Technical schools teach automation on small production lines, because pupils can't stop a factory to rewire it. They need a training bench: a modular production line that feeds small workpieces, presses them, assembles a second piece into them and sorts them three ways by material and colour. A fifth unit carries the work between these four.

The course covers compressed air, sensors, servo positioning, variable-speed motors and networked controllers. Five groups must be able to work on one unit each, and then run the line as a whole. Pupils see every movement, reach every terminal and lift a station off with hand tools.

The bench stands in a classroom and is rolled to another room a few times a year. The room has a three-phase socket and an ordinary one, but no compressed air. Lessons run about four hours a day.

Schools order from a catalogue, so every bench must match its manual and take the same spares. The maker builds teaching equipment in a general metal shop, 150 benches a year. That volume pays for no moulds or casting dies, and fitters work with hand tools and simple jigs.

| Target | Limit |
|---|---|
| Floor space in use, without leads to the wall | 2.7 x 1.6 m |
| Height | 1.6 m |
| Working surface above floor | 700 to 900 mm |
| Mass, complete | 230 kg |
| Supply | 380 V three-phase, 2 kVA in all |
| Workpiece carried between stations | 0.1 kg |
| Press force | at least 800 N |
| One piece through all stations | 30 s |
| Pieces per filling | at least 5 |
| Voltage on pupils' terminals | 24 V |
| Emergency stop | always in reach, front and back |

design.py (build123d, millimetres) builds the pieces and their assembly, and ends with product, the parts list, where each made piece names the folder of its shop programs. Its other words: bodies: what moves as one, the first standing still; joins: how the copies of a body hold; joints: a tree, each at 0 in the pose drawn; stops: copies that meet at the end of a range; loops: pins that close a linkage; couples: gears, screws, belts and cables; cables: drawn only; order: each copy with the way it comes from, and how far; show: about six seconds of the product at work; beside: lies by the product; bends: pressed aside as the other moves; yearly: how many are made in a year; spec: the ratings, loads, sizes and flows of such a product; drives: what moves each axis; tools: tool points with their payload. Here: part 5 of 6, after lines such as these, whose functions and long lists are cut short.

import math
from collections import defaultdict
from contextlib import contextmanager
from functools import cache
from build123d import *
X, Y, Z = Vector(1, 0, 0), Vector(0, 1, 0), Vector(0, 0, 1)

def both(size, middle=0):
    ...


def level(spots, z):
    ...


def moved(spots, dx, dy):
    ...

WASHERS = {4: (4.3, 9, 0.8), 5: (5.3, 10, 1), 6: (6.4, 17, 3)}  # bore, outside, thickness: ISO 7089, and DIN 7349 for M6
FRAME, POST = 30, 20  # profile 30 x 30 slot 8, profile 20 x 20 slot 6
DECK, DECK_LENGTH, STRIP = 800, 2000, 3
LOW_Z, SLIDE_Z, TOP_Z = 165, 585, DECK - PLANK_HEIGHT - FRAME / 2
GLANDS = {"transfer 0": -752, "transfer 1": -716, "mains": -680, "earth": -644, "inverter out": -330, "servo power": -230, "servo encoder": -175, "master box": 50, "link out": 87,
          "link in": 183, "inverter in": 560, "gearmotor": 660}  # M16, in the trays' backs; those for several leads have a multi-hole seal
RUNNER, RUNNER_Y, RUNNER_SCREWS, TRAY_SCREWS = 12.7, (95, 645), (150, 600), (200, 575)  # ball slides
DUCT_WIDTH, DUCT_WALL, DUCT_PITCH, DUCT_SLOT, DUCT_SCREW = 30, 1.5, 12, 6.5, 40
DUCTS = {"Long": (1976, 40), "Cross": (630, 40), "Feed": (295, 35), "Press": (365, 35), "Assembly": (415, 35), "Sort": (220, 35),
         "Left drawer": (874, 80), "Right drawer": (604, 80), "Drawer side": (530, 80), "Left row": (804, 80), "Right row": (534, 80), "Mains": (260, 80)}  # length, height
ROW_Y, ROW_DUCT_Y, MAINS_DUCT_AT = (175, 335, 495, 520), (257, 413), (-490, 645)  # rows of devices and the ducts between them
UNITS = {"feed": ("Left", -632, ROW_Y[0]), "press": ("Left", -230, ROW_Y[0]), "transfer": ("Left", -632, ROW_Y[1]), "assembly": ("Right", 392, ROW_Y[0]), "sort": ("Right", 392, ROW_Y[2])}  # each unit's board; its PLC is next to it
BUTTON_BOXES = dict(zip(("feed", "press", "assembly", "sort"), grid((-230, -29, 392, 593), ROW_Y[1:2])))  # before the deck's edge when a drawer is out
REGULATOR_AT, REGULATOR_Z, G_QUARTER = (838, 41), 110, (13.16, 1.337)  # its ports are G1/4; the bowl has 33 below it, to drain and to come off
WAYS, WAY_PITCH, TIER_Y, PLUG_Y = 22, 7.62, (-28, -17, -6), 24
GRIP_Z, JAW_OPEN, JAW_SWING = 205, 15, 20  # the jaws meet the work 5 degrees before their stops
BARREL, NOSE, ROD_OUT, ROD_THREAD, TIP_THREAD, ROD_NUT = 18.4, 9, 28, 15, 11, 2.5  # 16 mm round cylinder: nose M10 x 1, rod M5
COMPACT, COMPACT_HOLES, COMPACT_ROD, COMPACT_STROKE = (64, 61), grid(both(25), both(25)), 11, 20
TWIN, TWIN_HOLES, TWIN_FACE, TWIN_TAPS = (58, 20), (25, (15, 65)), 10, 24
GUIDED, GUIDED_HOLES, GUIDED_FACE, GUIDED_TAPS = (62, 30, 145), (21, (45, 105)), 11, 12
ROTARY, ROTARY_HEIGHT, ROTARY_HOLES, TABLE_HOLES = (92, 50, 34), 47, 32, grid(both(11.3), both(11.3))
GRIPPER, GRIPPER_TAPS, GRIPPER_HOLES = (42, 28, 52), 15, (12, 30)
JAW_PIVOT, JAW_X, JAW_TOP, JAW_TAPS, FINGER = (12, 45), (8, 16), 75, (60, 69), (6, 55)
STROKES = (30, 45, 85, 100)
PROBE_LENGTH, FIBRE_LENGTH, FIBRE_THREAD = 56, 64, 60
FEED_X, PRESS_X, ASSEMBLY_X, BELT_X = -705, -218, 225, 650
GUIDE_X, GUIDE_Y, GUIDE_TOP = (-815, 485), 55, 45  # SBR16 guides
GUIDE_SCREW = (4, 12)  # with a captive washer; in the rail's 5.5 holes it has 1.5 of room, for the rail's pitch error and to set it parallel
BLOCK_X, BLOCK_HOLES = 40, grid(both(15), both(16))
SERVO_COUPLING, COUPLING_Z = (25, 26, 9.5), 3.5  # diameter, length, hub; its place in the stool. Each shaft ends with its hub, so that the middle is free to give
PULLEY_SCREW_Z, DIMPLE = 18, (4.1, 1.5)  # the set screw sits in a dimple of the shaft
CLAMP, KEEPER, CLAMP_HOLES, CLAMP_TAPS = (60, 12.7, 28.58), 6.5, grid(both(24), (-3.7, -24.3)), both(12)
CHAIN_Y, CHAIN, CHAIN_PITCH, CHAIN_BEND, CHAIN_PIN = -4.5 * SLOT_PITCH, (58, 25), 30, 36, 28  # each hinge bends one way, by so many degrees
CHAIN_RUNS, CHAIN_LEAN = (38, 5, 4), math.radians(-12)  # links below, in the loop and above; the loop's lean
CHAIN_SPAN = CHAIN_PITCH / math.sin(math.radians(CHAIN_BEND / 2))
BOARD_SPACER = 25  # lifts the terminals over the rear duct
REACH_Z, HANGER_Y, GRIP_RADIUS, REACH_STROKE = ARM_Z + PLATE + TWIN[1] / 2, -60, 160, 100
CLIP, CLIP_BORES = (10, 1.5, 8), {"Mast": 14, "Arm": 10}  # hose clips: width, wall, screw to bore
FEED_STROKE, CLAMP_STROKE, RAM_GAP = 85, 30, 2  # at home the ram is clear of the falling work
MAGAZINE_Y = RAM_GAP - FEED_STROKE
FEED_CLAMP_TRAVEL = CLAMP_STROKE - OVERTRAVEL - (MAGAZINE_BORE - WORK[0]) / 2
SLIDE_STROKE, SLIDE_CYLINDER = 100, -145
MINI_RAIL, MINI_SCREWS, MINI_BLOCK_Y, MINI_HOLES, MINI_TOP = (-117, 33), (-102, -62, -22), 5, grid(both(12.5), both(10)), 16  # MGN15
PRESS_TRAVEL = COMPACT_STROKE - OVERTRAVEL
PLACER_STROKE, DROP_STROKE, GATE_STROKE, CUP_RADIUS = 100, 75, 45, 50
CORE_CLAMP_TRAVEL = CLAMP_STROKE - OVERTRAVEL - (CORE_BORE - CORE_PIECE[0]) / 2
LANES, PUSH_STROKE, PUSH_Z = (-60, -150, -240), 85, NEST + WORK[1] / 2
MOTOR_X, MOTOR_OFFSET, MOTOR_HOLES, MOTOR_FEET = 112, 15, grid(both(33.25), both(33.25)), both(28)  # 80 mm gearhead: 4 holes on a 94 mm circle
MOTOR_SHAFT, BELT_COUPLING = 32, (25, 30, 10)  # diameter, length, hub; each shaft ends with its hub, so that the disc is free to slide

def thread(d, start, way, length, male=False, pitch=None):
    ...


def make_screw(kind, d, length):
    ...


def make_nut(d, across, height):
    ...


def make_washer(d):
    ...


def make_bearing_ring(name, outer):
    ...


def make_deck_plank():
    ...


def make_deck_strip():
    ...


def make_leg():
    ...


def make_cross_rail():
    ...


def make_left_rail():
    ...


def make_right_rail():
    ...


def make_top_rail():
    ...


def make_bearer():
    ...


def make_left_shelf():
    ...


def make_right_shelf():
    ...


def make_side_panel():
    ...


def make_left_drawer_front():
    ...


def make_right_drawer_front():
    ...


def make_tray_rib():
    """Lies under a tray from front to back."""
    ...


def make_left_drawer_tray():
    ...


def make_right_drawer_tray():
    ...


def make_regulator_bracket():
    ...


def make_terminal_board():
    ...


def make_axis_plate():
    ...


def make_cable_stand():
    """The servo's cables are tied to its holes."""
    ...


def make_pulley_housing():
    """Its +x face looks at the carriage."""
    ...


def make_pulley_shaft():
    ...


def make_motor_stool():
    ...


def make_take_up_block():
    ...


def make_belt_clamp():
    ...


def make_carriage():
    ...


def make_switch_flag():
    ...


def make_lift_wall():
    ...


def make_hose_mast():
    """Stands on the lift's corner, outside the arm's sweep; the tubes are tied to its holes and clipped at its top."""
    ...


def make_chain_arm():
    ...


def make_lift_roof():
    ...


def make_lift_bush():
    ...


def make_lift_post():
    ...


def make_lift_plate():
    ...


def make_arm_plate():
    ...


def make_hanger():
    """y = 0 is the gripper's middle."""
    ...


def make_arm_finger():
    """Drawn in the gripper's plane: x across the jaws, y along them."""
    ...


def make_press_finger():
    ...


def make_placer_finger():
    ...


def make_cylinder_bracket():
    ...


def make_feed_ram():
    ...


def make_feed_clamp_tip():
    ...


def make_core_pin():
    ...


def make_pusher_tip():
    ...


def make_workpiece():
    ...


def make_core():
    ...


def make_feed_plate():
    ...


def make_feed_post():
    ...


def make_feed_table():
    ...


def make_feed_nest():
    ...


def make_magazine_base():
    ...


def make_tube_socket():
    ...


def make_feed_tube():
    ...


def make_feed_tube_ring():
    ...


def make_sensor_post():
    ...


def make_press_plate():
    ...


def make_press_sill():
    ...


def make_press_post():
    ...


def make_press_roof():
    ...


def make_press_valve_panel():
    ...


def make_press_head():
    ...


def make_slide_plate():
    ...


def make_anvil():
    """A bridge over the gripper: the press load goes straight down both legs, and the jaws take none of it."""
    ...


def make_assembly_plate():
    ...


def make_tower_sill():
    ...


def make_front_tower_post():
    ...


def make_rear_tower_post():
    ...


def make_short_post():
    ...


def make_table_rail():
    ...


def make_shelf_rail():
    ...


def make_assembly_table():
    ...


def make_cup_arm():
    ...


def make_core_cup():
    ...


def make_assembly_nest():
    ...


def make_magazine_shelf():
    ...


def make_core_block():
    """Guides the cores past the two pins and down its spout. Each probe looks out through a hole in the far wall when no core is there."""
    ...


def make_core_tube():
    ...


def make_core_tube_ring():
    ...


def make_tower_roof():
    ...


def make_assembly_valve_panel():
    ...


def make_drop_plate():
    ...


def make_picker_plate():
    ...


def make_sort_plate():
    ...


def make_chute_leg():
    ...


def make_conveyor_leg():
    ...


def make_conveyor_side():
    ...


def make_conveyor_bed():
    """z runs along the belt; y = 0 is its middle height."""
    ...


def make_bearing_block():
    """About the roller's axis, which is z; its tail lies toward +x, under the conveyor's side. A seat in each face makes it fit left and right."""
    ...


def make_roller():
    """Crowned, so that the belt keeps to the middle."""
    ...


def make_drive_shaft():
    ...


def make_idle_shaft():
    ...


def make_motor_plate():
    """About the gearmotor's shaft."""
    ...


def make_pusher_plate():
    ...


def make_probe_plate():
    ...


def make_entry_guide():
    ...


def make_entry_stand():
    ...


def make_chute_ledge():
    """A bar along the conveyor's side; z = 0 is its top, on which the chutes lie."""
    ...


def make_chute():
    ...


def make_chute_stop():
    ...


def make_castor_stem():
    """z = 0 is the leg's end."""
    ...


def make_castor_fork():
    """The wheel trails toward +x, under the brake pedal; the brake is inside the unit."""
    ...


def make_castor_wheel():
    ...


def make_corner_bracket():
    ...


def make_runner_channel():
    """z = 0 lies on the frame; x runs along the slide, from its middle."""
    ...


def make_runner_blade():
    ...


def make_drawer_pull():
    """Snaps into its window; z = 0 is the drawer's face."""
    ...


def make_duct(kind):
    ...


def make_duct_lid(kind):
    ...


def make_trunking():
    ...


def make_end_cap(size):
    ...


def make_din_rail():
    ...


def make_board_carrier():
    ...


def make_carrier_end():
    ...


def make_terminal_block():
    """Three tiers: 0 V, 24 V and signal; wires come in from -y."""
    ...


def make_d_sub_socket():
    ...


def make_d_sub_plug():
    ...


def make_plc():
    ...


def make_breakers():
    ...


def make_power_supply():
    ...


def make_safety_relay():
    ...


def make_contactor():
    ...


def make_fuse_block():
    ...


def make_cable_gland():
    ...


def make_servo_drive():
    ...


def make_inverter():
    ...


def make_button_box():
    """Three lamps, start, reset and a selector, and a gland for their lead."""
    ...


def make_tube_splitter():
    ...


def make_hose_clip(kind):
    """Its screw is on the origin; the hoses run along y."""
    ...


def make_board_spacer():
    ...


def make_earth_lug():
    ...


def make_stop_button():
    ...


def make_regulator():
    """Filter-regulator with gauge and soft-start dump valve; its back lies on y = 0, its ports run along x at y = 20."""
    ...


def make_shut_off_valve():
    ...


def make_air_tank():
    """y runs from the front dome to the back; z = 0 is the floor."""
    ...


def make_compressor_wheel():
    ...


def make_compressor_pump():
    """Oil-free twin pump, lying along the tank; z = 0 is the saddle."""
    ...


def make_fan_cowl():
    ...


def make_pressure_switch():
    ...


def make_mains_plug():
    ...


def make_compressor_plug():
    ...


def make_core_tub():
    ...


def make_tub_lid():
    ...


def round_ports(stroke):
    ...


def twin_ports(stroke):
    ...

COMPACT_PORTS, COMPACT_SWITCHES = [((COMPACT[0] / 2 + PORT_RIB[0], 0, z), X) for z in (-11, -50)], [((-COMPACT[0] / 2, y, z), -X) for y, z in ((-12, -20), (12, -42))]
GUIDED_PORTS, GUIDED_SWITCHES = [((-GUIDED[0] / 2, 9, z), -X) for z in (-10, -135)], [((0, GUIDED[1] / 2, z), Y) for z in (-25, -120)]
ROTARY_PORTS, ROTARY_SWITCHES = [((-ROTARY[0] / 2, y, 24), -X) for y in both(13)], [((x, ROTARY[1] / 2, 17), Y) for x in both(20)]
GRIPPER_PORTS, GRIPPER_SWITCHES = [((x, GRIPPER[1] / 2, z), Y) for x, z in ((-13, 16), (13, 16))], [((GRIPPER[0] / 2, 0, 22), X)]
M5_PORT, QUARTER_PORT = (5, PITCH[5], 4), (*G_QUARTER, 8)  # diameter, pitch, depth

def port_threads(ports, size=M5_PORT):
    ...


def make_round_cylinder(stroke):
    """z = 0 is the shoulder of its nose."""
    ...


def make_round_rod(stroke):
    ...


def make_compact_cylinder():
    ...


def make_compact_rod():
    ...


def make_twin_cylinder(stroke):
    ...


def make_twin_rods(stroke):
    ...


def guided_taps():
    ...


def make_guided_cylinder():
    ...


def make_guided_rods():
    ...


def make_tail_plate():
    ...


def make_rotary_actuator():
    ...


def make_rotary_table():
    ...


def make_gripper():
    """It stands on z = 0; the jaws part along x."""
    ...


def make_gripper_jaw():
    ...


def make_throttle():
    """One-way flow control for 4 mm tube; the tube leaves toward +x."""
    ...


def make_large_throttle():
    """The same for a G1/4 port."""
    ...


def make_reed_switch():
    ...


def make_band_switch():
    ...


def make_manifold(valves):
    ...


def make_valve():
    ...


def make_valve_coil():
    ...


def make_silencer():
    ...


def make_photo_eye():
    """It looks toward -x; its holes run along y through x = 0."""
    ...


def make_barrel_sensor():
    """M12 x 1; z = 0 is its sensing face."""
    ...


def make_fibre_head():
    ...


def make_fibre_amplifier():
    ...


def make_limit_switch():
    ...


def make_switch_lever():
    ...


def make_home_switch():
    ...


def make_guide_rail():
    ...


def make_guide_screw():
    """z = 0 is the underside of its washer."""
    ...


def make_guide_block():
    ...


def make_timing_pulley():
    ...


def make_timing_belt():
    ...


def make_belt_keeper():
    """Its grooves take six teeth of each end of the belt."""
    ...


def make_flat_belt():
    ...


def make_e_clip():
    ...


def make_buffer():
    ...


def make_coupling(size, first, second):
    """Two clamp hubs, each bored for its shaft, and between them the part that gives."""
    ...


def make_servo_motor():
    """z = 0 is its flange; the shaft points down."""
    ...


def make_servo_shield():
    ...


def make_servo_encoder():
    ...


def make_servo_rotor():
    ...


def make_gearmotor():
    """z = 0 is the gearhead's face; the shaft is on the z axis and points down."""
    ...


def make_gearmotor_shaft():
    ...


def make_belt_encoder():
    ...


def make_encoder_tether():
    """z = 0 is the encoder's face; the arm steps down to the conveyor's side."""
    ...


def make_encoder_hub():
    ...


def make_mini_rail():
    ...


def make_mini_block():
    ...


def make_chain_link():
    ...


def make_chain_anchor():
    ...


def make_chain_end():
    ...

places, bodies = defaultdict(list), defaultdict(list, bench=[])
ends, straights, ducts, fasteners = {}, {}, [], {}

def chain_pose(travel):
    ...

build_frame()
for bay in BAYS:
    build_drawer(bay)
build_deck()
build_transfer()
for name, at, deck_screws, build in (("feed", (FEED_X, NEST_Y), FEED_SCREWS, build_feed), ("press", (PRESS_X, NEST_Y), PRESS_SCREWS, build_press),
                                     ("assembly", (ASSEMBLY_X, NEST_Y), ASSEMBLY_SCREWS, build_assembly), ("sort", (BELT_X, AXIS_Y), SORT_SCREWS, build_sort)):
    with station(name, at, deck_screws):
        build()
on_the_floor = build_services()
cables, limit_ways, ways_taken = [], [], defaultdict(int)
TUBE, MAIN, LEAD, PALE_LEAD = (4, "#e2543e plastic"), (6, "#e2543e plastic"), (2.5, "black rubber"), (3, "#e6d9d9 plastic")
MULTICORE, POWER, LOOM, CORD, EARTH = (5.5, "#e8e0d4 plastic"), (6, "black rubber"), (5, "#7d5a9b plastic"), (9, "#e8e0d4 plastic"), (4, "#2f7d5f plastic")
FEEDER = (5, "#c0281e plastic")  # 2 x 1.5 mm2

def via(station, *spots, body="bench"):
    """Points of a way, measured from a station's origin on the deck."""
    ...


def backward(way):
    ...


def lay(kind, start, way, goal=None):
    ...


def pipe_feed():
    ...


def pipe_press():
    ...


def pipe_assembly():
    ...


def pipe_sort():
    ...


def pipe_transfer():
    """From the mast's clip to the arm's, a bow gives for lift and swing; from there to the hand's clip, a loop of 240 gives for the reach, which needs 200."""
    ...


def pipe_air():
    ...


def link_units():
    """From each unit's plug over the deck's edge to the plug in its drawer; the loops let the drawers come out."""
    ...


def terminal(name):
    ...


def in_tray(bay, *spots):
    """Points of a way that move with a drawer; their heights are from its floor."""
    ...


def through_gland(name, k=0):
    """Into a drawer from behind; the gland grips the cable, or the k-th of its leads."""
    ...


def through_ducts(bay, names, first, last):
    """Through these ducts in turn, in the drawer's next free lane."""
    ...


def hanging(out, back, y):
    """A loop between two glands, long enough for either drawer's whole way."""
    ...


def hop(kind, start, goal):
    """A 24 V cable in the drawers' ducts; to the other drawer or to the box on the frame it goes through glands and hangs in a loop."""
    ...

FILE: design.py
def looms(unit):
    """Inputs and outputs from a board to its PLC; in the first row they go round by the front duct."""
    bay, x, y = UNITS[unit]
    for k in range(2):
        start, goal = f"{unit} drawer way {WAYS - 2 - 2 * k}", f"{unit} plc {k}"
        if y == ROW_Y[0]:
            at, back = terminal(start).X, x + 66 + DUCT_PITCH * k
            over = in_tray(bay, (at - 6, y + 36, 80), (at - 12, y + 4, 94), (at - 12, y - 28, 74))
            lay(LOOM, start, over + through_ducts(bay, ["front"], Vector(at - 12, y, DECK), Vector(back, y, DECK)) + in_tray(bay, (back + 10, y - 30, 76), (back + 32, y - 32, 100)), goal)
        else:
            hop(LOOM, start, goal)


def wire_controls():
    for unit in UNITS:
        looms(unit)
        hop(LEAD, f"{unit} plc 2", f"{unit} buttons")
        hop(LEAD, f"fuse {unit} plc", f"{unit} plc 4")
        hop(LEAD, f"fuse {unit} board", f"{unit} drawer supply")
    for start, goal in zip(UNITS, list(UNITS)[1:]):
        hop(LEAD, f"{start} plc 3", f"{goal} plc 3")
    chain = ["safety relay loop out", "transfer stop", *[f"{unit} stop" for unit in BUTTON_BOXES], "safety relay loop back"]
    for start, goal in (*zip(chain, chain[1:]), ("safety relay reset", "transfer buttons"), ("safety relay signal", "transfer plc 5"), ("safety relay coil", "contactor coil"),
                        ("transfer plc 6", "servo drive pulses"), *[(way, "servo drive limits") for way in limit_ways], ("sort plc 6", "inverter speed")):
        hop(LEAD, start, goal)
    for start, goal in (("power supply out", "fuse in"), ("fuse relay", "safety relay in"), ("safety relay out", "fuse switched")):
        hop(FEEDER, start, goal)


def wire_mains():
    shelf, x = LOW_Z + FRAME / 2 - DECK, GLANDS["mains"]
    for start, goal in (("breakers drives", "contactor in"), ("breakers supply", "power supply in")):
        lay(POWER, start, through_ducts("Left", ["mains"], terminal(start), terminal(goal)), goal)
    lay(POWER, "contactor servo", in_tray("Left", (-334, 586, 100), (-300, 630, 62), (-286, 636, 32)), "servo drive mains")
    between = backward(through_gland("inverter out")) + hanging("inverter out", "inverter in", 835) + through_gland("inverter in")
    lay(POWER, "contactor inverter", in_tray("Left", (-340, 592, 82), (-331, 644, 34)) + between, "inverter mains")
    cord = in_tray("Left", (x - 10, 596, 84), (x - 2, 642, 38)) + backward(through_gland("mains")) + via("deck", (x, 790, -300), body="left drawer")
    lay(CORD, "breakers in", cord + via("deck", (-610, 800, shelf + 130), (-520, 745, shelf + 25), *level([(-400, 675), (-60, 480), (160, 378), (410, 320), (600, 362), (680, 440), (590, 470), (400, 372), (270, 420), (300, 800)], shelf + 6), (315, 905, shelf + 9), (330, 960, shelf - 30), (350, 1045, 40 - DECK)), "mains")
    lay(POWER, "pressure switch", via("deck", (1196, 690, -465), (1170, 770, -690), (1120, 860, -792), (960, 1020, -794), (850, 1058, -786)), "compressor plug")
    spare = [(-413, 381), (-365, 296), (-299, 215), (-235, 215), (-189, 362), (-250, 400), (-330, 330), (-290, 170), (-205, 250), (-141, 285), (-75, 218), (-50, 283), (-84, 361), (-40, 400), (-2, 344), (-18, 283), (30, 260), (70, 420), (92, 840)]
    lay(EARTH, "breakers earth", in_tray("Left", (-660, 576, 62), (-662, 594, 24)), "Left earth")
    lay(EARTH, "inverter earth", in_tray("Right", (507, 595, 7)), "Right earth")
    down = in_tray("Left", (-652, 590, 62), (-644, 645, 28)) + backward(through_gland("earth")) + via("deck", (-640, 770, -310), body="left drawer")
    lay(EARTH, "breakers earth", down + via("deck", (-560, 600, shelf + 60), (-480, 490, shelf + 10), *level(spare, shelf + 3), (84, 880, shelf + 4)), "frame earth")


for route in (pipe_feed, pipe_press, pipe_assembly, pipe_sort, pipe_transfer, pipe_air, link_units, wire_controls, wire_mains):
    route()


def made(material, finish, *names, folder=None, **more):
    return {name: {"folder": folder or name.lower().replace(" ", "_").replace("-", "_"), "material": material, "finish": finish, **more} for name in names}


def bought(text, finish, material, grams, *threads, **more):
    return {"bought": text, "finish": finish, "material": material, "grams": grams, **({"threads": list(threads)} if threads else {}), **more}


def tapped(d, spots, way, length):
    return [thread(d, at, way, length) for at in spots]


ANODISED, BEIGE, DUCT_BLUE, BLACK, GREEN = "aluminium", "#b9b29a paint", "#8aa6cf plastic", "black plastic", "#3f9a5c plastic"
ISLAND, COMPRESSOR, SERVO = "valve island of 5/2 solenoid valves 4V110 and 4V120, 24 V 2.5 W", "oil-free compressor 230 V 550 W, 30 l tank", "AC servo motor 200 W 3000 rpm with 2500-line encoder, 60 mm flange"
GRIP, ROTATE, LIFTER = "angular gripper with air cylinder, bore 20", "rack-and-pinion rotary air actuator, size 10, with shock absorbers", "compact air cylinder 50 x 20, ports G1/4"
ENCODER, SLIDE = "hollow-shaft encoder 500 lines with clamp collar and spring arm, 24 V 40 mA", "full-extension ball slide 45 x 550, 45 kg, with hold-in detent"
GUIDE, MINI, PLACER = "supported shaft guide SBR16 x 1300 with two ball blocks", "miniature rail guide MGN15 x 150", "guide-rod air cylinder 16 x 100"
GEARMOTOR, CHAIN_NAME, CASTOR = "three-phase geared motor 380 V 25 W, 10:1, 80 mm flange", "drag chain 25 x 58, R50", "swivel castor 75 with brake, M10 stem"

pieces = {
    **made("aluminium 6063-T6", ANODISED, "Leg", "Cross rail", "Left rail", "Right rail", "Top rail", "Bearer", "Deck plank", "Feed post", "Sensor post", "Press sill", "Press post", "Tower sill",
           "Front tower post", "Rear tower post", "Short post", "Table rail", "Shelf rail", "Conveyor leg", "Chute leg", "Conveyor side", "Chute"),
    **made("aluminium 6061-T6", ANODISED, "Axis plate", "Pulley housing", "Motor stool", "Take-up block", "Belt clamp", "Carriage", "Lift wall", "Lift roof", "Lift plate", "Arm plate", "Hanger",
           "Arm finger", "Press finger", "Placer finger", "Feed table", "Magazine base", "Tube socket", "Feed tube ring", "Press roof", "Press valve panel", "Slide plate", "Anvil",
           "Assembly table", "Cup arm", "Core cup", "Assembly nest", "Magazine shelf", "Core block", "Core tube ring", "Tower roof", "Assembly valve panel", "Drop plate", "Picker plate",
           "Conveyor bed", "Roller", "Motor plate", "Probe plate", "Chute ledge", "Metal workpiece"),
    **made("aluminium 6061-T6", "black paint", "Bearing block"),
    **made("mild steel S235", BEIGE, "Feed plate", "Press plate", "Assembly plate", "Sort plate"),
    **made("steel DC01", "#c4c3c2 paint", "Left shelf", "Right shelf"),
    **made("aluminium 5052-H32", "#c4c3c2 paint", "Side panel"),
    **made("steel DC01", "#2b2a40 paint", "Left drawer front", "Right drawer front", "Left drawer tray", "Right drawer tray", "Tray rib"),
    **made("mild steel S235", "zinc steel", "Regulator bracket", "Cable stand", "Switch flag", "Chain arm", "Cylinder bracket", "Pusher plate", "Entry stand", "Hose mast", "Chute stop", "Feed nest", "Entry guide"),
    **made("steel C45", "steel", "Pulley shaft", "Lift post", "Drive shaft", "Idle shaft"),
    **made("steel C45", "zinc steel", "Press head"),
    **made("phosphor bronze", "bronze", "Lift bush"),
    **made("acetal (POM)", "white plastic", "Feed ram", "Feed clamp tip", "Core pin", "Pusher tip"),
    **made("acetal (POM)", BLACK, "Deck strip"),
    **{f"{colour} workpiece": made("acetal (POM)", finish, "Workpiece")["Workpiece"] for colour, finish in (("Black", "#38383c plastic"), ("White", "white plastic"), ("Red", "#c0203a plastic"))},
    **{f"{colour} core": made("acetal (POM)", finish, "Core")["Core"] for colour, finish in (("Black", "#38383c plastic"), ("White", "white plastic"))},
    **made("acrylic", "clear", "Feed tube", "Core tube"),
    **made("FR4", "green", "Terminal board"),
    **fasteners,
    "Nose nut": {"bought": "ISO4035 M10x1", "finish": "zinc steel"},
    "Sensor nut": {"bought": "ISO4035 M12x1", "finish": "zinc steel"},
    "Fibre nut": {"bought": "ISO4035 M6", "finish": "zinc steel"},
    "Rod nut": {"bought": "ISO4035 M5", "finish": "zinc steel"},
    "Lock nut": {"bought": "ISO10511 M4", "finish": "zinc steel"},
    **{f"Washer M{d}": {"bought": f"ISO7089 M{d}", "finish": "zinc steel"} for d in (4, 5)},
    "Washer M6": bought("heavy washer DIN 7349 for M6", "zinc steel", "steel", 5),
    "Cable gland": {"bought": "GLAND M16", "finish": "#7b7d80 plastic"},
    "Gland nut": bought("lock nut for cable gland M16 x 1.5", "#7b7d80 plastic", "PA6", 2, thread(16, (0, 0, 0), Z, 5, pitch=1.5)),
    "Earth nut": {"bought": "ISO4032 M4", "finish": "zinc steel"},
    "E-clip": {"bought": "DIN6799 7"},
    **{f"Bearing 6800 {ring} ring": {"bought": "BEARING 6800"} for ring in ("outer", "inner")},
    **{f"Bearing F608 {ring} ring": bought("flanged ball bearing F608-2Z, 8 x 22 x 7", "steel", "steel", grams) for ring, grams in (("outer", 9), ("inner", 4))},
    "Castor stem": bought(CASTOR, "zinc steel", "steel", 70, thread(10, (0, 0, 0), Z, 20, True)),
    "Castor fork": bought(CASTOR, "zinc steel", "steel", 260),
    "Castor wheel": bought(CASTOR, "#4a4548 plastic", "TPU", 120),
    "Corner bracket": bought("die-cast corner bracket for profile 30", "black paint", "aluminium A380", 22),
    "Runner channel": bought(SLIDE, "zinc steel", "steel", 380),
    "Runner blade": bought(SLIDE, "zinc steel", "steel", 300, *tapped(4, [(y - sum(RUNNER_Y) / 2, 0, RUNNER) for y in TRAY_SCREWS], -Z, 3)),
    "Drawer pull": bought("snap-in recessed pull", BLACK, "ABS", 16),
    **{f"{kind} duct{part}": bought(f"slotted wiring duct{part} {DUCT_WIDTH} x {height}, cut to {length}", DUCT_BLUE, "PVC", round(length * (0.07 if part else 0.06 + 0.0025 * height)))
       for kind, (length, height) in DUCTS.items() for part in ("", " lid")},
    "Trunking": bought("closed cable trunking 31 x 35", BLACK, "PVC", 160),
    "End cap": bought("end cap for profile 20", BLACK, "PA6", 1),
    "Bearer cap": bought("end cap for profile 30", BLACK, "PA6", 3),
    "DIN rail": bought("top-hat rail 35 x 7.5, cut to 200", ANODISED, "aluminium", 32),
    "Board carrier": bought("board carrier for DIN rail, 72 wide", GREEN, "PVC", 95),
    "Carrier end": bought("board carrier for DIN rail, 72 wide", GREEN, "PVC", 6),
    "Terminal block": bought("three-tier PCB terminal block, 22 ways at 7.62, 10 A", "#6fae78 plastic", "PA6", 130),
    "D-sub socket": bought("D-sub socket, 25 ways, upright", "zinc steel", "steel", 12),
    "D-sub plug": bought("D-sub plug, 25 ways, with hood", "#7b7d80 plastic", "ABS", 30),
    "PLC": bought("PLC 24 V 8 W, 24 inputs, 24 transistor outputs, pulse, counter, analogue and RS-485 ports", "#a7a7b4 plastic", "ABS", 800),
    "Breakers": bought("leakage breaker 4-pole 16 A 30 mA with branch breakers", "white plastic", "PA6", 1000),
    "Power supply": bought("power supply 230 V to 24 V 10 A", ANODISED, "aluminium", 1000),
    "Fuse block": bought("fuse terminals 24 V for DIN rail: five of 1 A, five quick ones of 1.25 A, one of 4 A", "#7b7d80 plastic", "PA6", 220),
    "Safety relay": bought("safety relay 24 V 2 W with monitored reset, three contacts of 6 A and a signal contact", "#e2b714 plastic", "PA6", 240),
    "Contactor": bought("contactor 4-pole 9 A, coil 24 V 3 W", "#55575c plastic", "PA6", 350),
    "Servo drive": bought("servo drive 230 V 200 W, 1.6 A, 4.9 A at peak", "#3a3b40 plastic", "ABS", 800),
    "Inverter": bought("frequency inverter 380 V 0.4 kW", "#3a3b40 plastic", "ABS", 1300),
    "Button box": bought("push-button switch box 24 V with start, reset, selector and three lamps", "#ddd8c4 plastic", "ABS", 330),
    "Stop button": bought("emergency stop button 22 mm, two break contacts, with its clamp ring", "#c0281e plastic", "PA6", 45),
    "Regulator": bought("filter-regulator with gauge and 24 V soft-start dump valve, 0.4 to 0.6 MPa", "#55575c paint", "aluminium", 320, thread(G_QUARTER[0], (-20, 20, 0), X, 8, pitch=G_QUARTER[1]), *tapped(4, [(x, 0, 0) for x in both(13)], Y, 9)),
    "Shut-off valve": bought("hand slide valve for 6 mm tube", "#2a5da8 paint", "aluminium", 70, thread(G_QUARTER[0], (0, 0, 0), -Z, 8, True, G_QUARTER[1])),
    "Air tank": bought(COMPRESSOR, "#e6e6e2 paint", "steel", 10500),
    "Compressor wheel": bought(COMPRESSOR, "black rubber", "rubber", 250),
    "Compressor pump": bought(COMPRESSOR, "#4b4a4e paint", "aluminium", 8000),
    "Fan cowl": bought(COMPRESSOR, BLACK, "PP", 80),
    "Pressure switch": bought(COMPRESSOR, BLACK, "PA6", 700),
    "Core tub": bought("clear tub with lid, for spare cores", "clear", "PP", 20),
    "Tub lid": bought("clear tub with lid, for spare cores", "clear", "PP", 9),
    **{f"Cylinder 16x{s}": bought(f"round air cylinder 16 x {s}", "stainless steel", "stainless steel", 40 + s // 3, thread(10, (0, 0, 0), Z, NOSE, True, 1), *port_threads(round_ports(s))) for s in STROKES},
    **{f"Piston rod 16x{s}": bought(f"round air cylinder 16 x {s}", "chrome", "stainless steel", 16 + s // 6, thread(5, (0, 0, ROD_OUT), -Z, ROD_THREAD, True)) for s in STROKES},
    "Compact cylinder": bought(LIFTER, ANODISED, "aluminium", 400, *port_threads(COMPACT_PORTS, QUARTER_PORT)),
    "Compact rod": bought(LIFTER, "chrome", "steel", 170, thread(10, (0, 0, COMPACT_ROD), -Z, 17)),
    **{f"{name} cylinder": bought(f"twin-rod air cylinder 15 x {s}", ANODISED, "aluminium", 200 + 2 * s, *port_threads(twin_ports(s))) for name, s in (("Reach", REACH_STROKE), ("Drop", DROP_STROKE))},
    **{f"{name} rods": bought(f"twin-rod air cylinder 15 x {s}", "chrome", "steel", 70 + s, *tapped(4, [(x, 0, TWIN_FACE) for x in both(TWIN_TAPS)], -Z, 9)) for name, s in (("Reach", REACH_STROKE), ("Drop", DROP_STROKE))},
    "Placer cylinder": bought(PLACER, ANODISED, "aluminium", 560, *port_threads(GUIDED_PORTS), *tapped(5, guided_taps(), Y, 8)),
    "Placer rods": bought(PLACER, "chrome", "steel", 400, *tapped(5, [(x, 0, GUIDED_FACE) for x in both(GUIDED_TAPS)], -Z, 10)),
    "Tail plate": bought(PLACER, "black paint", "aluminium", 35),
    "Rotary actuator": bought(ROTATE, ANODISED, "aluminium", 410, *port_threads(ROTARY_PORTS)),
    "Rotary table": bought(ROTATE, "steel", "aluminium", 120, *tapped(5, level(TABLE_HOLES, ROTARY_HEIGHT), -Z, 9)),
    "Gripper": bought(GRIP, ANODISED, "aluminium", 150, *port_threads(GRIPPER_PORTS), *tapped(5, [(x, 0, 0) for x in both(GRIPPER_TAPS)], Z, 9)),
    "Gripper jaw": bought(GRIP, "steel", "steel", 18, *tapped(4, [(JAW_X[1], 0, z) for z in JAW_TAPS], -X, 8)),
    "Throttle": bought("one-way throttle M5 for 4 mm tube", "#2c2c30 plastic", "PBT-GF30", 5, thread(5, (0, 0, 0), -Z, 3.5, True)),
    "Large throttle": bought("one-way throttle G1/4 for 4 mm tube", "#2c2c30 plastic", "PBT-GF30", 25, thread(G_QUARTER[0], (0, 0, 0), -Z, 6.5, True, G_QUARTER[1])),
    "Reed switch": bought("reed switch 24 V with two-core lead and groove clamp", BLACK, "PA6", 6),
    "Band switch": bought("reed switch 24 V with two-core lead and band clamp", BLACK, "PA6", 8),
    **{f"Manifold {n}": bought(ISLAND, "#d9d5cf paint", "aluminium", 55 * (n + 1)) for n in (2, 3, 4, 6)},
    "Valve": bought(ISLAND, "#e8e2d6 paint", "aluminium", 75),
    "Valve coil": bought(ISLAND, BLACK, "PA6", 45),
    "Silencer": bought(ISLAND, "#2c2c30 plastic", "PP", 5),
    "Photo eye": bought("photoelectric sensor with background suppression, set from 10 to 100 mm, 24 V 30 mA", "#1f6db8 plastic", "ABS", 30),
    "Photo probe": bought("photoelectric sensor M12 with background suppression and a 2 mm spot, set up to 30 mm, 24 V 20 mA", "chrome", "brass", 25, thread(12, (0, 0, 0), -Z, 46, True)),
    "Inductive probe": bought("inductive sensor M12, 4 mm on all metals, 24 V 10 mA", "chrome", "brass", 25, thread(12, (0, 0, 0), -Z, 46, True)),
    "Fibre head": bought("fibre-optic sensor head M6 x 60", "chrome", "brass", 11, thread(6, (0, 0, 0), -Z, FIBRE_THREAD, True)),
    "Fibre amplifier": bought("fibre amplifier 24 V 40 mA", "#c9bfa8 plastic", "PC", 30),
    "Limit switch": bought("lever limit switch 24 V 5 A", BLACK, "PA6", 8),
    "Switch lever": {"bought": "lever limit switch 24 V 5 A", "finish": "stainless steel", "material": "stainless spring steel 301", "flexible": True},
    "Home switch": bought("inductive home switch, 5 mm, 24 V 10 mA", "#d9731c plastic", "PBT-GF30", 20),
    "Guide rail": bought(GUIDE, "chrome", "steel", 3300),
    "Guide block": bought(GUIDE, ANODISED, "aluminium", 150, *tapped(5, level(BLOCK_HOLES, GUIDE_TOP), -Z, 12)),
    "Guide screw": bought("socket cap screw M4 x 12 with captive plain washer, ISO 10644", "zinc steel", "steel", 2.5, thread(GUIDE_SCREW[0], (0, 0, 0), -Z, GUIDE_SCREW[1] - WASHERS[4][2], True)),
    "Timing pulley": bought("toothed pulley 5M, 14 teeth, 15 wide, bore 8", ANODISED, "aluminium", 19, thread(4, (9, 0, PULLEY_SCREW_Z), -X, 5)),
    "Timing belt": bought("toothed belt 5M x 15, glass cord, cut to 2810", "black rubber", "rubber", 170),
    "Belt keeper": bought("toothed clamping plate for belt 5M x 15", ANODISED, "aluminium", 27, *tapped(3, level(CLAMP_HOLES, KEEPER), -Z, KEEPER)),
    "Flat belt": bought("flat conveyor belt 60 x 1.5, endless", "#27503a plastic", "rubber", 120),
    "Buffer": bought("rubber buffer 15 x 15 with M4 stud", "black rubber", "rubber", 6, thread(4, (0, 0, 0), -Z, 9, True)),
    "Servo coupling": bought("flexible clamp coupling 25 x 26, bores 8 and 11, 2.3 N m", ANODISED, "aluminium", 25),
    "Belt coupling": bought("Oldham clamp coupling 25 x 30, bores 10, for 1.5 mm of offset", ANODISED, "aluminium", 30),
    "Servo motor": bought(SERVO, "#29272b paint", "steel", 500),
    "Servo shield": bought(SERVO, "#e4e4e4 paint", "aluminium", 90),
    "Servo encoder": bought(SERVO, "#3a3a3c plastic", "PA6", 60),
    "Servo rotor": bought(SERVO, "steel", "steel", 200),
    "Gearmotor": bought(GEARMOTOR, "#38352f paint", "aluminium", 1950, *tapped(5, level(moved(MOTOR_HOLES, 0, MOTOR_OFFSET), 0), Z, 14)),
    "Gearmotor shaft": bought(GEARMOTOR, "steel", "steel", 110),
    "Belt encoder": bought(ENCODER, "#2c2c30 paint", "aluminium", 80),
    "Encoder hub": bought(ENCODER, "steel", "steel", 20),
    "Encoder tether": bought(ENCODER, "stainless steel", "stainless spring steel 301", 2, flexible=True),
    "Mini rail": bought(MINI, "steel", "steel", 160),
    "Mini block": bought(MINI, "steel", "steel", 60, *tapped(3, level(MINI_HOLES, MINI_TOP), -Z, 5)),
    **{f"Chain {part}": bought(CHAIN_NAME, "#1c1b1e plastic", "PA6", 11) for part in ("link", "anchor", "end")},
    "Tube splitter": bought("push-in Y-piece for 6 mm tube", "#2c2c30 plastic", "PBT-GF30", 8),
    **{f"{kind} hose clip": bought(f"screw-on P-clip, {d} mm", BLACK, "PA6", 2) for kind, d in CLIP_BORES.items()},
    "Board spacer": bought("hexagon spacer M4 x 25, male and female", "zinc steel", "steel", 10, thread(4, (0, 0, 0), -Z, 7, True), thread(4, (0, 0, BOARD_SPACER), -Z, 10)),
    "Earth lug": bought("ring lug M4 for the earth wire, with toothed lock washer", "zinc steel", "copper", 2),
    "Compressor plug": bought("earthed mains plug 230 V 10 A", BLACK, "PVC", 45),
    "Mains plug": bought("three-phase plug CEE 16 A, five poles", "#c0281e plastic", "PA6", 160),
}


show, pose = [], defaultdict(float)


def beat(seconds, *groups, steady=False, **moves):
    move = {name.replace("_", " "): round(to, 3) for group in (*groups, moves) for name, to in group.items()}
    pose.update(move)
    show.append({"move": move, "seconds": round(seconds, 4), **({"steady": True} if steady else {})})


def ride(to, seconds, **moves):
    start, before, stride = pose["transfer"], dict(pose), CHAIN_PITCH / 2
    marks = [stride * n - CHAIN_SPAN * math.sin(CHAIN_LEAN) for n in range(-2, int(to / stride))]
    for at in [s for s in marks if start < s < to] + [to]:
        share = (at - start) / (to - start)
        others = {name: (1 - share) * before.get(name.replace("_", " "), 0) + share * goal for name, goal in moves.items()}
        beat(seconds * (at - pose["transfer"]) / (to - start), chain_pose(at), others, transfer=at, steady=True)


def shut(name, angle=JAW_OPEN):
    return {f"{name} jaw {k}": angle for k in (1, 2)}


def opened(name):
    return shut(name, 0)


ON_NEST, IN_HAND = -MAGAZINE_Y, REACH_STROKE - MAGAZINE_Y
beat(0.15, chain_pose(0), transfer=0, feed_clamp=FEED_CLAMP_TRAVEL)
beat(0.3, feed_pusher=FEED_STROKE, workpiece=ON_NEST, placer_drop=DROP_STROKE, core=DROP_STROKE)
beat(0.3, shut("placer"), feed_pusher=0, reach=REACH_STROKE, workpiece=IN_HAND)
beat(0.1, shut("arm"))
beat(0.2, lift=COMPACT_STROKE, placer_drop=0)
beat(0.25, reach=0, placer_reach=PLACER_STROKE)
ride(PRESS_X - FEED_X, 0.7, placer_drop=DROP_STROKE, core_table=180)
beat(0.25, opened("placer"), reach=REACH_STROKE)
beat(0.12, lift=0)
beat(0.1, opened("arm"), shut("vice"))
beat(0.25, reach=0, workpiece=ON_NEST, placer_drop=0, core=0)
beat(0.25, press_slide=-SLIDE_STROKE, workpiece=ON_NEST - SLIDE_STROKE, core_clamp=CORE_CLAMP_TRAVEL)
beat(0.15, press=PRESS_TRAVEL)
beat(0.15, press=0)
beat(0.25, press_slide=0, workpiece=ON_NEST, pusher_3=PUSH_STROKE)
beat(0.25, reach=REACH_STROKE, workpiece=IN_HAND, pusher_3=0)
beat(0.1, shut("arm"), opened("vice"))
beat(0.15, lift=COMPACT_STROKE, pusher_2=PUSH_STROKE)
beat(0.25, reach=0, pusher_2=0)
ride(ASSEMBLY_X - FEED_X, 0.65, belt=540)
beat(0.4, swing=90, belt=870, pusher_1=PUSH_STROKE)
ride(BELT_X - GRIP_RADIUS - REACH_STROKE - FEED_X, 0.3, pusher_1=0)
beat(0.25, reach=REACH_STROKE)
beat(0.12, lift=0)
beat(0.1, opened("arm"))
beat(0.25, reach=0, workpiece=ON_NEST)

if __name__ == "__main__":
    assembly = Compound(children=[
        *[at * make_leg() for at in places["Leg"]],  # Leg
        *[at * make_cross_rail() for at in places["Cross rail"]],  # Cross rail
        *[at * make_left_rail() for at in places["Left rail"]],  # Left rail
        *[at * make_corner_bracket() for at in places["Corner bracket"]],  # Corner bracket
        *[at * make_left_shelf() for at in places["Left shelf"]],  # Left shelf
        *[at * make_right_rail() for at in places["Right rail"]],  # Right rail
        *[at * make_right_shelf() for at in places["Right shelf"]],  # Right shelf
        *[at * make_earth_lug() for at in places["Earth lug"]],  # Earth lug
        *[at * make_top_rail() for at in places["Top rail"]],  # Top rail
        *[at * make_bearer() for at in places["Bearer"]],  # Bearer
        *[at * make_castor_stem() for at in places["Castor stem"]],  # Castor stem
        *[at * make_castor_fork() for at in places["Castor fork"]],  # Castor fork
        *[at * make_castor_wheel() for at in places["Castor wheel"]],  # Castor wheel
        *[at * make_side_panel() for at in places["Side panel"]],  # Side panel
        *[at * make_trunking() for at in places["Trunking"]],  # Trunking
        *[at * make_runner_channel() for at in places["Runner channel"]],  # Runner channel
        *[at * make_runner_blade() for at in places["Runner blade"]],  # Runner blade
        *[at * make_left_drawer_tray() for at in places["Left drawer tray"]],  # Left drawer tray
        *[at * make_left_drawer_front() for at in places["Left drawer front"]],  # Left drawer front
        *[at * make_tray_rib() for at in places["Tray rib"]],  # Tray rib
        *[at * make_cable_gland() for at in places["Cable gland"]],  # Cable gland
        *[at * make_nut(16, 22, 5) for at in places["Gland nut"]],  # Gland nut
        *[at * make_drawer_pull() for at in places["Drawer pull"]],  # Drawer pull
        *[at * make_nut(4, 7, 3.2) for at in places["Earth nut"]],  # Earth nut
        *[at * make_din_rail() for at in places["DIN rail"]],  # DIN rail
        *[at * make_board_carrier() for at in places["Board carrier"]],  # Board carrier
        *[at * make_terminal_board() for at in places["Terminal board"]],  # Terminal board
        *[at * make_terminal_block() for at in places["Terminal block"]],  # Terminal block
        *[at * make_d_sub_socket() for at in places["D-sub socket"]],  # D-sub socket
        *[at * make_carrier_end() for at in places["Carrier end"]],  # Carrier end
        *[at * make_d_sub_plug() for at in places["D-sub plug"]],  # D-sub plug
        *[at * make_plc() for at in places["PLC"]],  # PLC
        *[at * make_button_box() for at in places["Button box"]],  # Button box
        *[at * make_stop_button() for at in places["Stop button"]],  # Stop button
        *[at * make_breakers() for at in places["Breakers"]],  # Breakers
        *[at * make_power_supply() for at in places["Power supply"]],  # Power supply
        *[at * make_safety_relay() for at in places["Safety relay"]],  # Safety relay
        *[at * make_contactor() for at in places["Contactor"]],  # Contactor
        *[at * make_fuse_block() for at in places["Fuse block"]],  # Fuse block
        *[at * make_servo_drive() for at in places["Servo drive"]],  # Servo drive
        *[at * make_duct("Left drawer") for at in places["Left drawer duct"]],  # Left drawer duct
        *[at * make_duct_lid("Left drawer") for at in places["Left drawer duct lid"]],  # Left drawer duct lid
        *[at * make_duct("Left row") for at in places["Left row duct"]],  # Left row duct
        *[at * make_duct_lid("Left row") for at in places["Left row duct lid"]],  # Left row duct lid
        *[at * make_duct("Mains") for at in places["Mains duct"]],  # Mains duct
        *[at * make_duct_lid("Mains") for at in places["Mains duct lid"]],  # Mains duct lid
        *[at * make_duct("Drawer side") for at in places["Drawer side duct"]],  # Drawer side duct
        *[at * make_duct_lid("Drawer side") for at in places["Drawer side duct lid"]],  # Drawer side duct lid
        *[at * make_right_drawer_tray() for at in places["Right drawer tray"]],  # Right drawer tray
        *[at * make_right_drawer_front() for at in places["Right drawer front"]],  # Right drawer front
        *[at * make_inverter() for at in places["Inverter"]],  # Inverter
        *[at * make_duct("Right drawer") for at in places["Right drawer duct"]],  # Right drawer duct
        *[at * make_duct_lid("Right drawer") for at in places["Right drawer duct lid"]],  # Right drawer duct lid
        *[at * make_duct("Right row") for at in places["Right row duct"]],  # Right row duct
        *[at * make_duct_lid("Right row") for at in places["Right row duct lid"]],  # Right row duct lid
        *[at * make_deck_plank() for at in places["Deck plank"]],  # Deck plank
        *[at * make_washer(6) for at in places["Washer M6"]],  # Washer M6
        *[at * make_deck_strip() for at in places["Deck strip"]],  # Deck strip
        *[at * make_duct("Long") for at in places["Long duct"]],  # Long duct

        *[at * make_tube_splitter() for at in places["Tube splitter"]],  # Tube splitter
        *[at * make_duct_lid("Long") for at in places["Long duct lid"]],  # Long duct lid
        *[at * make_duct("Cross") for at in places["Cross duct"]],  # Cross duct
        *[at * make_duct_lid("Cross") for at in places["Cross duct lid"]],  # Cross duct lid
        *[at * make_axis_plate() for at in places["Axis plate"]],  # Axis plate
        *[at * make_pulley_housing() for at in places["Pulley housing"]],  # Pulley housing
        *[at * make_bearing_ring("F608", True) for at in places["Bearing F608 outer ring"]],  # Bearing F608 outer ring
        *[at * make_bearing_ring("F608", False) for at in places["Bearing F608 inner ring"]],  # Bearing F608 inner ring
        *[at * make_timing_pulley() for at in places["Timing pulley"]],  # Timing pulley
        *[at * make_pulley_shaft() for at in places["Pulley shaft"]],  # Pulley shaft
        *[at * make_e_clip() for at in places["E-clip"]],  # E-clip
        *[at * make_buffer() for at in places["Buffer"]],  # Buffer
        *[at * make_take_up_block() for at in places["Take-up block"]],  # Take-up block
        *[at * make_timing_belt() for at in places["Timing belt"]],  # Timing belt
        *[at * make_belt_clamp() for at in places["Belt clamp"]],  # Belt clamp
        *[at * make_belt_keeper() for at in places["Belt keeper"]],  # Belt keeper
        *[at * make_guide_rail() for at in places["Guide rail"]],  # Guide rail
        *[at * make_guide_block() for at in places["Guide block"]],  # Guide block
        *[at * make_guide_screw() for at in places["Guide screw"]],  # Guide screw
        *[at * make_coupling(SERVO_COUPLING, 8, 11) for at in places["Servo coupling"]],  # Servo coupling
        *[at * make_motor_stool() for at in places["Motor stool"]],  # Motor stool
        *[at * make_servo_motor() for at in places["Servo motor"]],  # Servo motor
        *[at * make_servo_rotor() for at in places["Servo rotor"]],  # Servo rotor
        *[at * make_servo_shield() for at in places["Servo shield"]],  # Servo shield
        *[at * make_servo_encoder() for at in places["Servo encoder"]],  # Servo encoder
        *[at * make_limit_switch() for at in places["Limit switch"]],  # Limit switch
        *[at * make_switch_lever() for at in places["Switch lever"]],  # Switch lever
        *[at * make_home_switch() for at in places["Home switch"]],  # Home switch
        *[at * make_cable_stand() for at in places["Cable stand"]],  # Cable stand
        *[at * make_board_spacer() for at in places["Board spacer"]],  # Board spacer
        *[at * make_carriage() for at in places["Carriage"]],  # Carriage
        *[at * make_lift_wall() for at in places["Lift wall"]],  # Lift wall
        *[at * make_switch_flag() for at in places["Switch flag"]],  # Switch flag
        *[at * make_lift_roof() for at in places["Lift roof"]],  # Lift roof
        *[at * make_lift_bush() for at in places["Lift bush"]],  # Lift bush
        *[at * make_compact_cylinder() for at in places["Compact cylinder"]],  # Compact cylinder
        *[at * make_compact_rod() for at in places["Compact rod"]],  # Compact rod
        *[at * make_throttle() for at in places["Throttle"]],  # Throttle
        *[at * make_large_throttle() for at in places["Large throttle"]],  # Large throttle
        *[at * make_reed_switch() for at in places["Reed switch"]],  # Reed switch
        *[at * make_chain_arm() for at in places["Chain arm"]],  # Chain arm
        *[at * make_hose_mast() for at in places["Hose mast"]],  # Hose mast
        *[at * make_hose_clip("Mast") for at in places["Mast hose clip"]],  # Mast hose clip
        *[at * make_hose_clip("Arm") for at in places["Arm hose clip"]],  # Arm hose clip
        *[at * make_lift_plate() for at in places["Lift plate"]],  # Lift plate
        *[at * make_lift_post() for at in places["Lift post"]],  # Lift post
        *[at * make_rotary_actuator() for at in places["Rotary actuator"]],  # Rotary actuator
        *[at * make_rotary_table() for at in places["Rotary table"]],  # Rotary table
        *[at * make_arm_plate() for at in places["Arm plate"]],  # Arm plate
        *[at * make_twin_cylinder(REACH_STROKE) for at in places["Reach cylinder"]],  # Reach cylinder
        *[at * make_twin_rods(REACH_STROKE) for at in places["Reach rods"]],  # Reach rods
        *[at * make_hanger() for at in places["Hanger"]],  # Hanger
        *[at * make_gripper() for at in places["Gripper"]],  # Gripper
        *[at * make_gripper_jaw() for at in places["Gripper jaw"]],  # Gripper jaw
        *[at * make_arm_finger() for at in places["Arm finger"]],  # Arm finger
        *[at * make_chain_anchor() for at in places["Chain anchor"]],  # Chain anchor
        *[at * make_chain_end() for at in places["Chain end"]],  # Chain end
        *[at * make_nut(4, 7, 5) for at in places["Lock nut"]],  # Lock nut
        *[at * make_chain_link() for at in places["Chain link"]],  # Chain link
        *[at * make_manifold(4) for at in places["Manifold 4"]],  # Manifold 4
        *[at * make_silencer() for at in places["Silencer"]],  # Silencer
        *[at * make_valve() for at in places["Valve"]],  # Valve
        *[at * make_valve_coil() for at in places["Valve coil"]],  # Valve coil
        *[at * make_feed_plate() for at in places["Feed plate"]],  # Feed plate
        *[at * make_feed_post() for at in places["Feed post"]],  # Feed post
        *[at * make_duct("Feed") for at in places["Feed duct"]],  # Feed duct
        *[at * make_duct_lid("Feed") for at in places["Feed duct lid"]],  # Feed duct lid
        *[at * make_manifold(2) for at in places["Manifold 2"]],  # Manifold 2
        *[at * make_feed_table() for at in places["Feed table"]],  # Feed table
        *[at * make_sensor_post() for at in places["Sensor post"]],  # Sensor post
        *[at * make_magazine_base() for at in places["Magazine base"]],  # Magazine base
        *[at * make_feed_nest() for at in places["Feed nest"]],  # Feed nest
        *[at * make_barrel_sensor() for at in places["Photo probe"]],  # Photo probe
        *[at * make_nut(12, 18, 6) for at in places["Sensor nut"]],  # Sensor nut
        *[at * make_barrel_sensor() for at in places["Inductive probe"]],  # Inductive probe
        *[at * make_cylinder_bracket() for at in places["Cylinder bracket"]],  # Cylinder bracket
        *[at * make_round_cylinder(85) for at in places["Cylinder 16x85"]],  # Cylinder 16x85
        *[at * make_round_rod(85) for at in places["Piston rod 16x85"]],  # Piston rod 16x85
        *[at * make_nut(10, 16, 5) for at in places["Nose nut"]],  # Nose nut
        *[at * make_nut(5, 8, ROD_NUT) for at in places["Rod nut"]],  # Rod nut
        *[at * make_feed_ram() for at in places["Feed ram"]],  # Feed ram
        *[at * make_band_switch() for at in places["Band switch"]],  # Band switch
        *[at * make_round_cylinder(30) for at in places["Cylinder 16x30"]],  # Cylinder 16x30
        *[at * make_round_rod(30) for at in places["Piston rod 16x30"]],  # Piston rod 16x30
        *[at * make_feed_clamp_tip() for at in places["Feed clamp tip"]],  # Feed clamp tip
        *[at * make_photo_eye() for at in places["Photo eye"]],  # Photo eye
        *[at * make_tube_socket() for at in places["Tube socket"]],  # Tube socket
        *[at * make_feed_tube() for at in places["Feed tube"]],  # Feed tube
        *[at * make_feed_tube_ring() for at in places["Feed tube ring"]],  # Feed tube ring
        *[at * make_workpiece() for at in places["Red workpiece"]],  # Red workpiece
        *[at * make_workpiece() for at in places["Black workpiece"]],  # Black workpiece
        *[at * make_workpiece() for at in places["Metal workpiece"]],  # Metal workpiece
        *[at * make_workpiece() for at in places["White workpiece"]],  # White workpiece
        *[at * make_press_plate() for at in places["Press plate"]],  # Press plate
        *[at * make_press_sill() for at in places["Press sill"]],  # Press sill
        *[at * make_press_post() for at in places["Press post"]],  # Press post
        *[at * make_end_cap(POST) for at in places["End cap"]],  # End cap
        *[at * make_end_cap(FRAME) for at in places["Bearer cap"]],  # Bearer cap
        *[at * make_duct("Press") for at in places["Press duct"]],  # Press duct
        *[at * make_duct_lid("Press") for at in places["Press duct lid"]],  # Press duct lid
        *[at * make_mini_rail() for at in places["Mini rail"]],  # Mini rail
        *[at * make_mini_block() for at in places["Mini block"]],  # Mini block
        *[at * make_slide_plate() for at in places["Slide plate"]],  # Slide plate
        *[at * make_anvil() for at in places["Anvil"]],  # Anvil
        *[at * make_press_finger() for at in places["Press finger"]],  # Press finger
        *[at * make_round_cylinder(100) for at in places["Cylinder 16x100"]],  # Cylinder 16x100
        *[at * make_round_rod(100) for at in places["Piston rod 16x100"]],  # Piston rod 16x100
        *[at * make_washer(4) for at in places["Washer M4"]],  # Washer M4
        *[at * make_press_roof() for at in places["Press roof"]],  # Press roof
        *[at * make_press_head() for at in places["Press head"]],  # Press head
        *[at * make_press_valve_panel() for at in places["Press valve panel"]],  # Press valve panel
        *[at * make_manifold(3) for at in places["Manifold 3"]],  # Manifold 3
        *[at * make_assembly_plate() for at in places["Assembly plate"]],  # Assembly plate
        *[at * make_tower_sill() for at in places["Tower sill"]],  # Tower sill
        *[at * make_rear_tower_post() for at in places["Rear tower post"]],  # Rear tower post
        *[at * make_short_post() for at in places["Short post"]],  # Short post
        *[at * make_table_rail() for at in places["Table rail"]],  # Table rail
        *[at * make_front_tower_post() for at in places["Front tower post"]],  # Front tower post
        *[at * make_duct("Assembly") for at in places["Assembly duct"]],  # Assembly duct
        *[at * make_duct_lid("Assembly") for at in places["Assembly duct lid"]],  # Assembly duct lid
        *[at * make_fibre_amplifier() for at in places["Fibre amplifier"]],  # Fibre amplifier
        *[at * make_assembly_table() for at in places["Assembly table"]],  # Assembly table
        *[at * make_assembly_nest() for at in places["Assembly nest"]],  # Assembly nest
        *[at * make_fibre_head() for at in places["Fibre head"]],  # Fibre head
        *[at * make_cup_arm() for at in places["Cup arm"]],  # Cup arm
        *[at * make_core_cup() for at in places["Core cup"]],  # Core cup
        *[at * make_core() for at in places["White core"]],  # White core
        *[at * make_shelf_rail() for at in places["Shelf rail"]],  # Shelf rail
        *[at * make_magazine_shelf() for at in places["Magazine shelf"]],  # Magazine shelf
        *[at * make_core_block() for at in places["Core block"]],  # Core block
        *[at * make_core_tube() for at in places["Core tube"]],  # Core tube
        *[at * make_core_tube_ring() for at in places["Core tube ring"]],  # Core tube ring
        *[at * make_round_cylinder(45) for at in places["Cylinder 16x45"]],  # Cylinder 16x45
        *[at * make_round_rod(45) for at in places["Piston rod 16x45"]],  # Piston rod 16x45
        *[at * make_core_pin() for at in places["Core pin"]],  # Core pin
        *[at * make_core() for at in places["Black core"]],  # Black core
        *[at * make_tower_roof() for at in places["Tower roof"]],  # Tower roof
        *[at * make_guided_cylinder() for at in places["Placer cylinder"]],  # Placer cylinder
        *[at * make_guided_rods() for at in places["Placer rods"]],  # Placer rods
        *[at * make_tail_plate() for at in places["Tail plate"]],  # Tail plate
        *[at * make_drop_plate() for at in places["Drop plate"]],  # Drop plate
        *[at * make_twin_cylinder(DROP_STROKE) for at in places["Drop cylinder"]],  # Drop cylinder
        *[at * make_twin_rods(DROP_STROKE) for at in places["Drop rods"]],  # Drop rods
        *[at * make_picker_plate() for at in places["Picker plate"]],  # Picker plate
        *[at * make_placer_finger() for at in places["Placer finger"]],  # Placer finger
        *[at * make_assembly_valve_panel() for at in places["Assembly valve panel"]],  # Assembly valve panel
        *[at * make_manifold(6) for at in places["Manifold 6"]],  # Manifold 6
        *[at * make_sort_plate() for at in places["Sort plate"]],  # Sort plate
        *[at * make_conveyor_leg() for at in places["Conveyor leg"]],  # Conveyor leg
        *[at * make_chute_leg() for at in places["Chute leg"]],  # Chute leg
        *[at * make_motor_plate() for at in places["Motor plate"]],  # Motor plate
        *[at * make_duct("Sort") for at in places["Sort duct"]],  # Sort duct
        *[at * make_duct_lid("Sort") for at in places["Sort duct lid"]],  # Sort duct lid
        *[at * make_conveyor_bed() for at in places["Conveyor bed"]],  # Conveyor bed
        *[at * make_conveyor_side() for at in places["Conveyor side"]],  # Conveyor side
        *[at * make_idle_shaft() for at in places["Idle shaft"]],  # Idle shaft
        *[at * make_roller() for at in places["Roller"]],  # Roller
        *[at * make_bearing_block() for at in places["Bearing block"]],  # Bearing block
        *[at * make_bearing_ring("6800", True) for at in places["Bearing 6800 outer ring"]],  # Bearing 6800 outer ring
        *[at * make_bearing_ring("6800", False) for at in places["Bearing 6800 inner ring"]],  # Bearing 6800 inner ring
        *[at * make_drive_shaft() for at in places["Drive shaft"]],  # Drive shaft
        *[at * make_flat_belt() for at in places["Flat belt"]],  # Flat belt
        *[at * make_belt_encoder() for at in places["Belt encoder"]],  # Belt encoder
        *[at * make_encoder_hub() for at in places["Encoder hub"]],  # Encoder hub
        *[at * make_encoder_tether() for at in places["Encoder tether"]],  # Encoder tether
        *[at * make_coupling(BELT_COUPLING, 10, 10) for at in places["Belt coupling"]],  # Belt coupling
        *[at * make_gearmotor() for at in places["Gearmotor"]],  # Gearmotor
        *[at * make_gearmotor_shaft() for at in places["Gearmotor shaft"]],  # Gearmotor shaft
        *[at * make_pusher_plate() for at in places["Pusher plate"]],  # Pusher plate
        *[at * make_pusher_tip() for at in places["Pusher tip"]],  # Pusher tip
        *[at * make_chute_ledge() for at in places["Chute ledge"]],  # Chute ledge
        *[at * make_washer(5) for at in places["Washer M5"]],  # Washer M5
        *[at * make_entry_guide() for at in places["Entry guide"]],  # Entry guide
        *[at * make_probe_plate() for at in places["Probe plate"]],  # Probe plate
        *[at * make_nut(6, 10, 3.2) for at in places["Fibre nut"]],  # Fibre nut
        *[at * make_chute() for at in places["Chute"]],  # Chute
        *[at * make_chute_stop() for at in places["Chute stop"]],  # Chute stop
        *[at * make_entry_stand() for at in places["Entry stand"]],  # Entry stand
        *[at * make_regulator_bracket() for at in places["Regulator bracket"]],  # Regulator bracket
        *[at * make_regulator() for at in places["Regulator"]],  # Regulator
        *[at * make_shut_off_valve() for at in places["Shut-off valve"]],  # Shut-off valve
        *[at * make_core_tub() for at in places["Core tub"]],  # Core tub
        *[at * make_tub_lid() for at in places["Tub lid"]],  # Tub lid
        *[at * make_mains_plug() for at in places["Mains plug"]],  # Mains plug
        *[at * make_compressor_plug() for at in places["Compressor plug"]],  # Compressor plug
        *[at * make_air_tank() for at in places["Air tank"]],  # Air tank
        *[at * make_compressor_wheel() for at in places["Compressor wheel"]],  # Compressor wheel
        *[at * make_compressor_pump() for at in places["Compressor pump"]],  # Compressor pump
        *[at * make_fan_cowl() for at in places["Fan cowl"]],  # Fan cowl
        *[at * make_pressure_switch() for at in places["Pressure switch"]],  # Pressure switch
        *[at * make_screw("Button", 3, 8) for at in places["Button screw M3x8"]],  # Button screw M3x8
        *[at * make_screw("Button", 4, 5) for at in places["Button screw M4x5"]],  # Button screw M4x5
        *[at * make_screw("Button", 4, 6) for at in places["Button screw M4x6"]],  # Button screw M4x6
        *[at * make_screw("Button", 4, 8) for at in places["Button screw M4x8"]],  # Button screw M4x8
        *[at * make_screw("Button", 4, 10) for at in places["Button screw M4x10"]],  # Button screw M4x10
        *[at * make_screw("Button", 4, 12) for at in places["Button screw M4x12"]],  # Button screw M4x12
        *[at * make_screw("Button", 4, 14) for at in places["Button screw M4x14"]],  # Button screw M4x14
        *[at * make_screw("Button", 4, 25) for at in places["Button screw M4x25"]],  # Button screw M4x25
        *[at * make_screw("Button", 4, 40) for at in places["Button screw M4x40"]],  # Button screw M4x40
        *[at * make_screw("Button", 5, 8) for at in places["Button screw M5x8"]],  # Button screw M5x8
        *[at * make_screw("Button", 5, 12) for at in places["Button screw M5x12"]],  # Button screw M5x12
        *[at * make_screw("Button", 5, 16) for at in places["Button screw M5x16"]],  # Button screw M5x16
        *[at * make_screw("Button", 5, 20) for at in places["Button screw M5x20"]],  # Button screw M5x20
        *[at * make_screw("Button", 5, 25) for at in places["Button screw M5x25"]],  # Button screw M5x25
        *[at * make_screw("Button", 5, 30) for at in places["Button screw M5x30"]],  # Button screw M5x30
        *[at * make_screw("Button", 5, 40) for at in places["Button screw M5x40"]],  # Button screw M5x40
        *[at * make_screw("Button", 6, 12) for at in places["Button screw M6x12"]],  # Button screw M6x12
        *[at * make_screw("Button", 8, 20) for at in places["Button screw M8x20"]],  # Button screw M8x20
        *[at * make_screw("Cap", 3, 8) for at in places["Cap screw M3x8"]],  # Cap screw M3x8
        *[at * make_screw("Cap", 3, 10) for at in places["Cap screw M3x10"]],  # Cap screw M3x10
        *[at * make_screw("Cap", 3, 16) for at in places["Cap screw M3x16"]],  # Cap screw M3x16
        *[at * make_screw("Cap", 3, 18) for at in places["Cap screw M3x18"]],  # Cap screw M3x18
        *[at * make_screw("Cap", 3, 20) for at in places["Cap screw M3x20"]],  # Cap screw M3x20
        *[at * make_screw("Cap", 3, 35) for at in places["Cap screw M3x35"]],  # Cap screw M3x35
        *[at * make_screw("Cap", 4, 16) for at in places["Cap screw M4x16"]],  # Cap screw M4x16
        *[at * make_screw("Cap", 4, 20) for at in places["Cap screw M4x20"]],  # Cap screw M4x20
        *[at * make_screw("Cap", 4, 25) for at in places["Cap screw M4x25"]],  # Cap screw M4x25
        *[at * make_screw("Cap", 4, 30) for at in places["Cap screw M4x30"]],  # Cap screw M4x30
        *[at * make_screw("Cap", 4, 65) for at in places["Cap screw M4x65"]],  # Cap screw M4x65
        *[at * make_screw("Cap", 5, 10) for at in places["Cap screw M5x10"]],  # Cap screw M5x10
        *[at * make_screw("Cap", 5, 12) for at in places["Cap screw M5x12"]],  # Cap screw M5x12
        *[at * make_screw("Cap", 5, 14) for at in places["Cap screw M5x14"]],  # Cap screw M5x14
        *[at * make_screw("Cap", 5, 16) for at in places["Cap screw M5x16"]],  # Cap screw M5x16
        *[at * make_screw("Cap", 5, 20) for at in places["Cap screw M5x20"]],  # Cap screw M5x20
        *[at * make_screw("Cap", 5, 25) for at in places["Cap screw M5x25"]],  # Cap screw M5x25
        *[at * make_screw("Cap", 5, 35) for at in places["Cap screw M5x35"]],  # Cap screw M5x35
        *[at * make_screw("Cap", 6, 40) for at in places["Cap screw M6x40"]],  # Cap screw M6x40
        *[at * make_screw("Cap", 6, 70) for at in places["Cap screw M6x70"]],  # Cap screw M6x70
        *[at * make_screw("Cap", 8, 40) for at in places["Cap screw M8x40"]],  # Cap screw M8x40
        *[at * make_screw("Set", 4, 6) for at in places["Set screw M4x6"]],  # Set screw M4x6
        *[at * make_screw("Set", 4, 8) for at in places["Nylon screw M4x8"]],  # Nylon screw M4x8
        *[at * make_screw("Set", 4, 12) for at in places["Nylon screw M4x12"]],  # Nylon screw M4x12
        *[at * make_screw("Set", 5, 12) for at in places["Set screw M5x12"]],  # Set screw M5x12
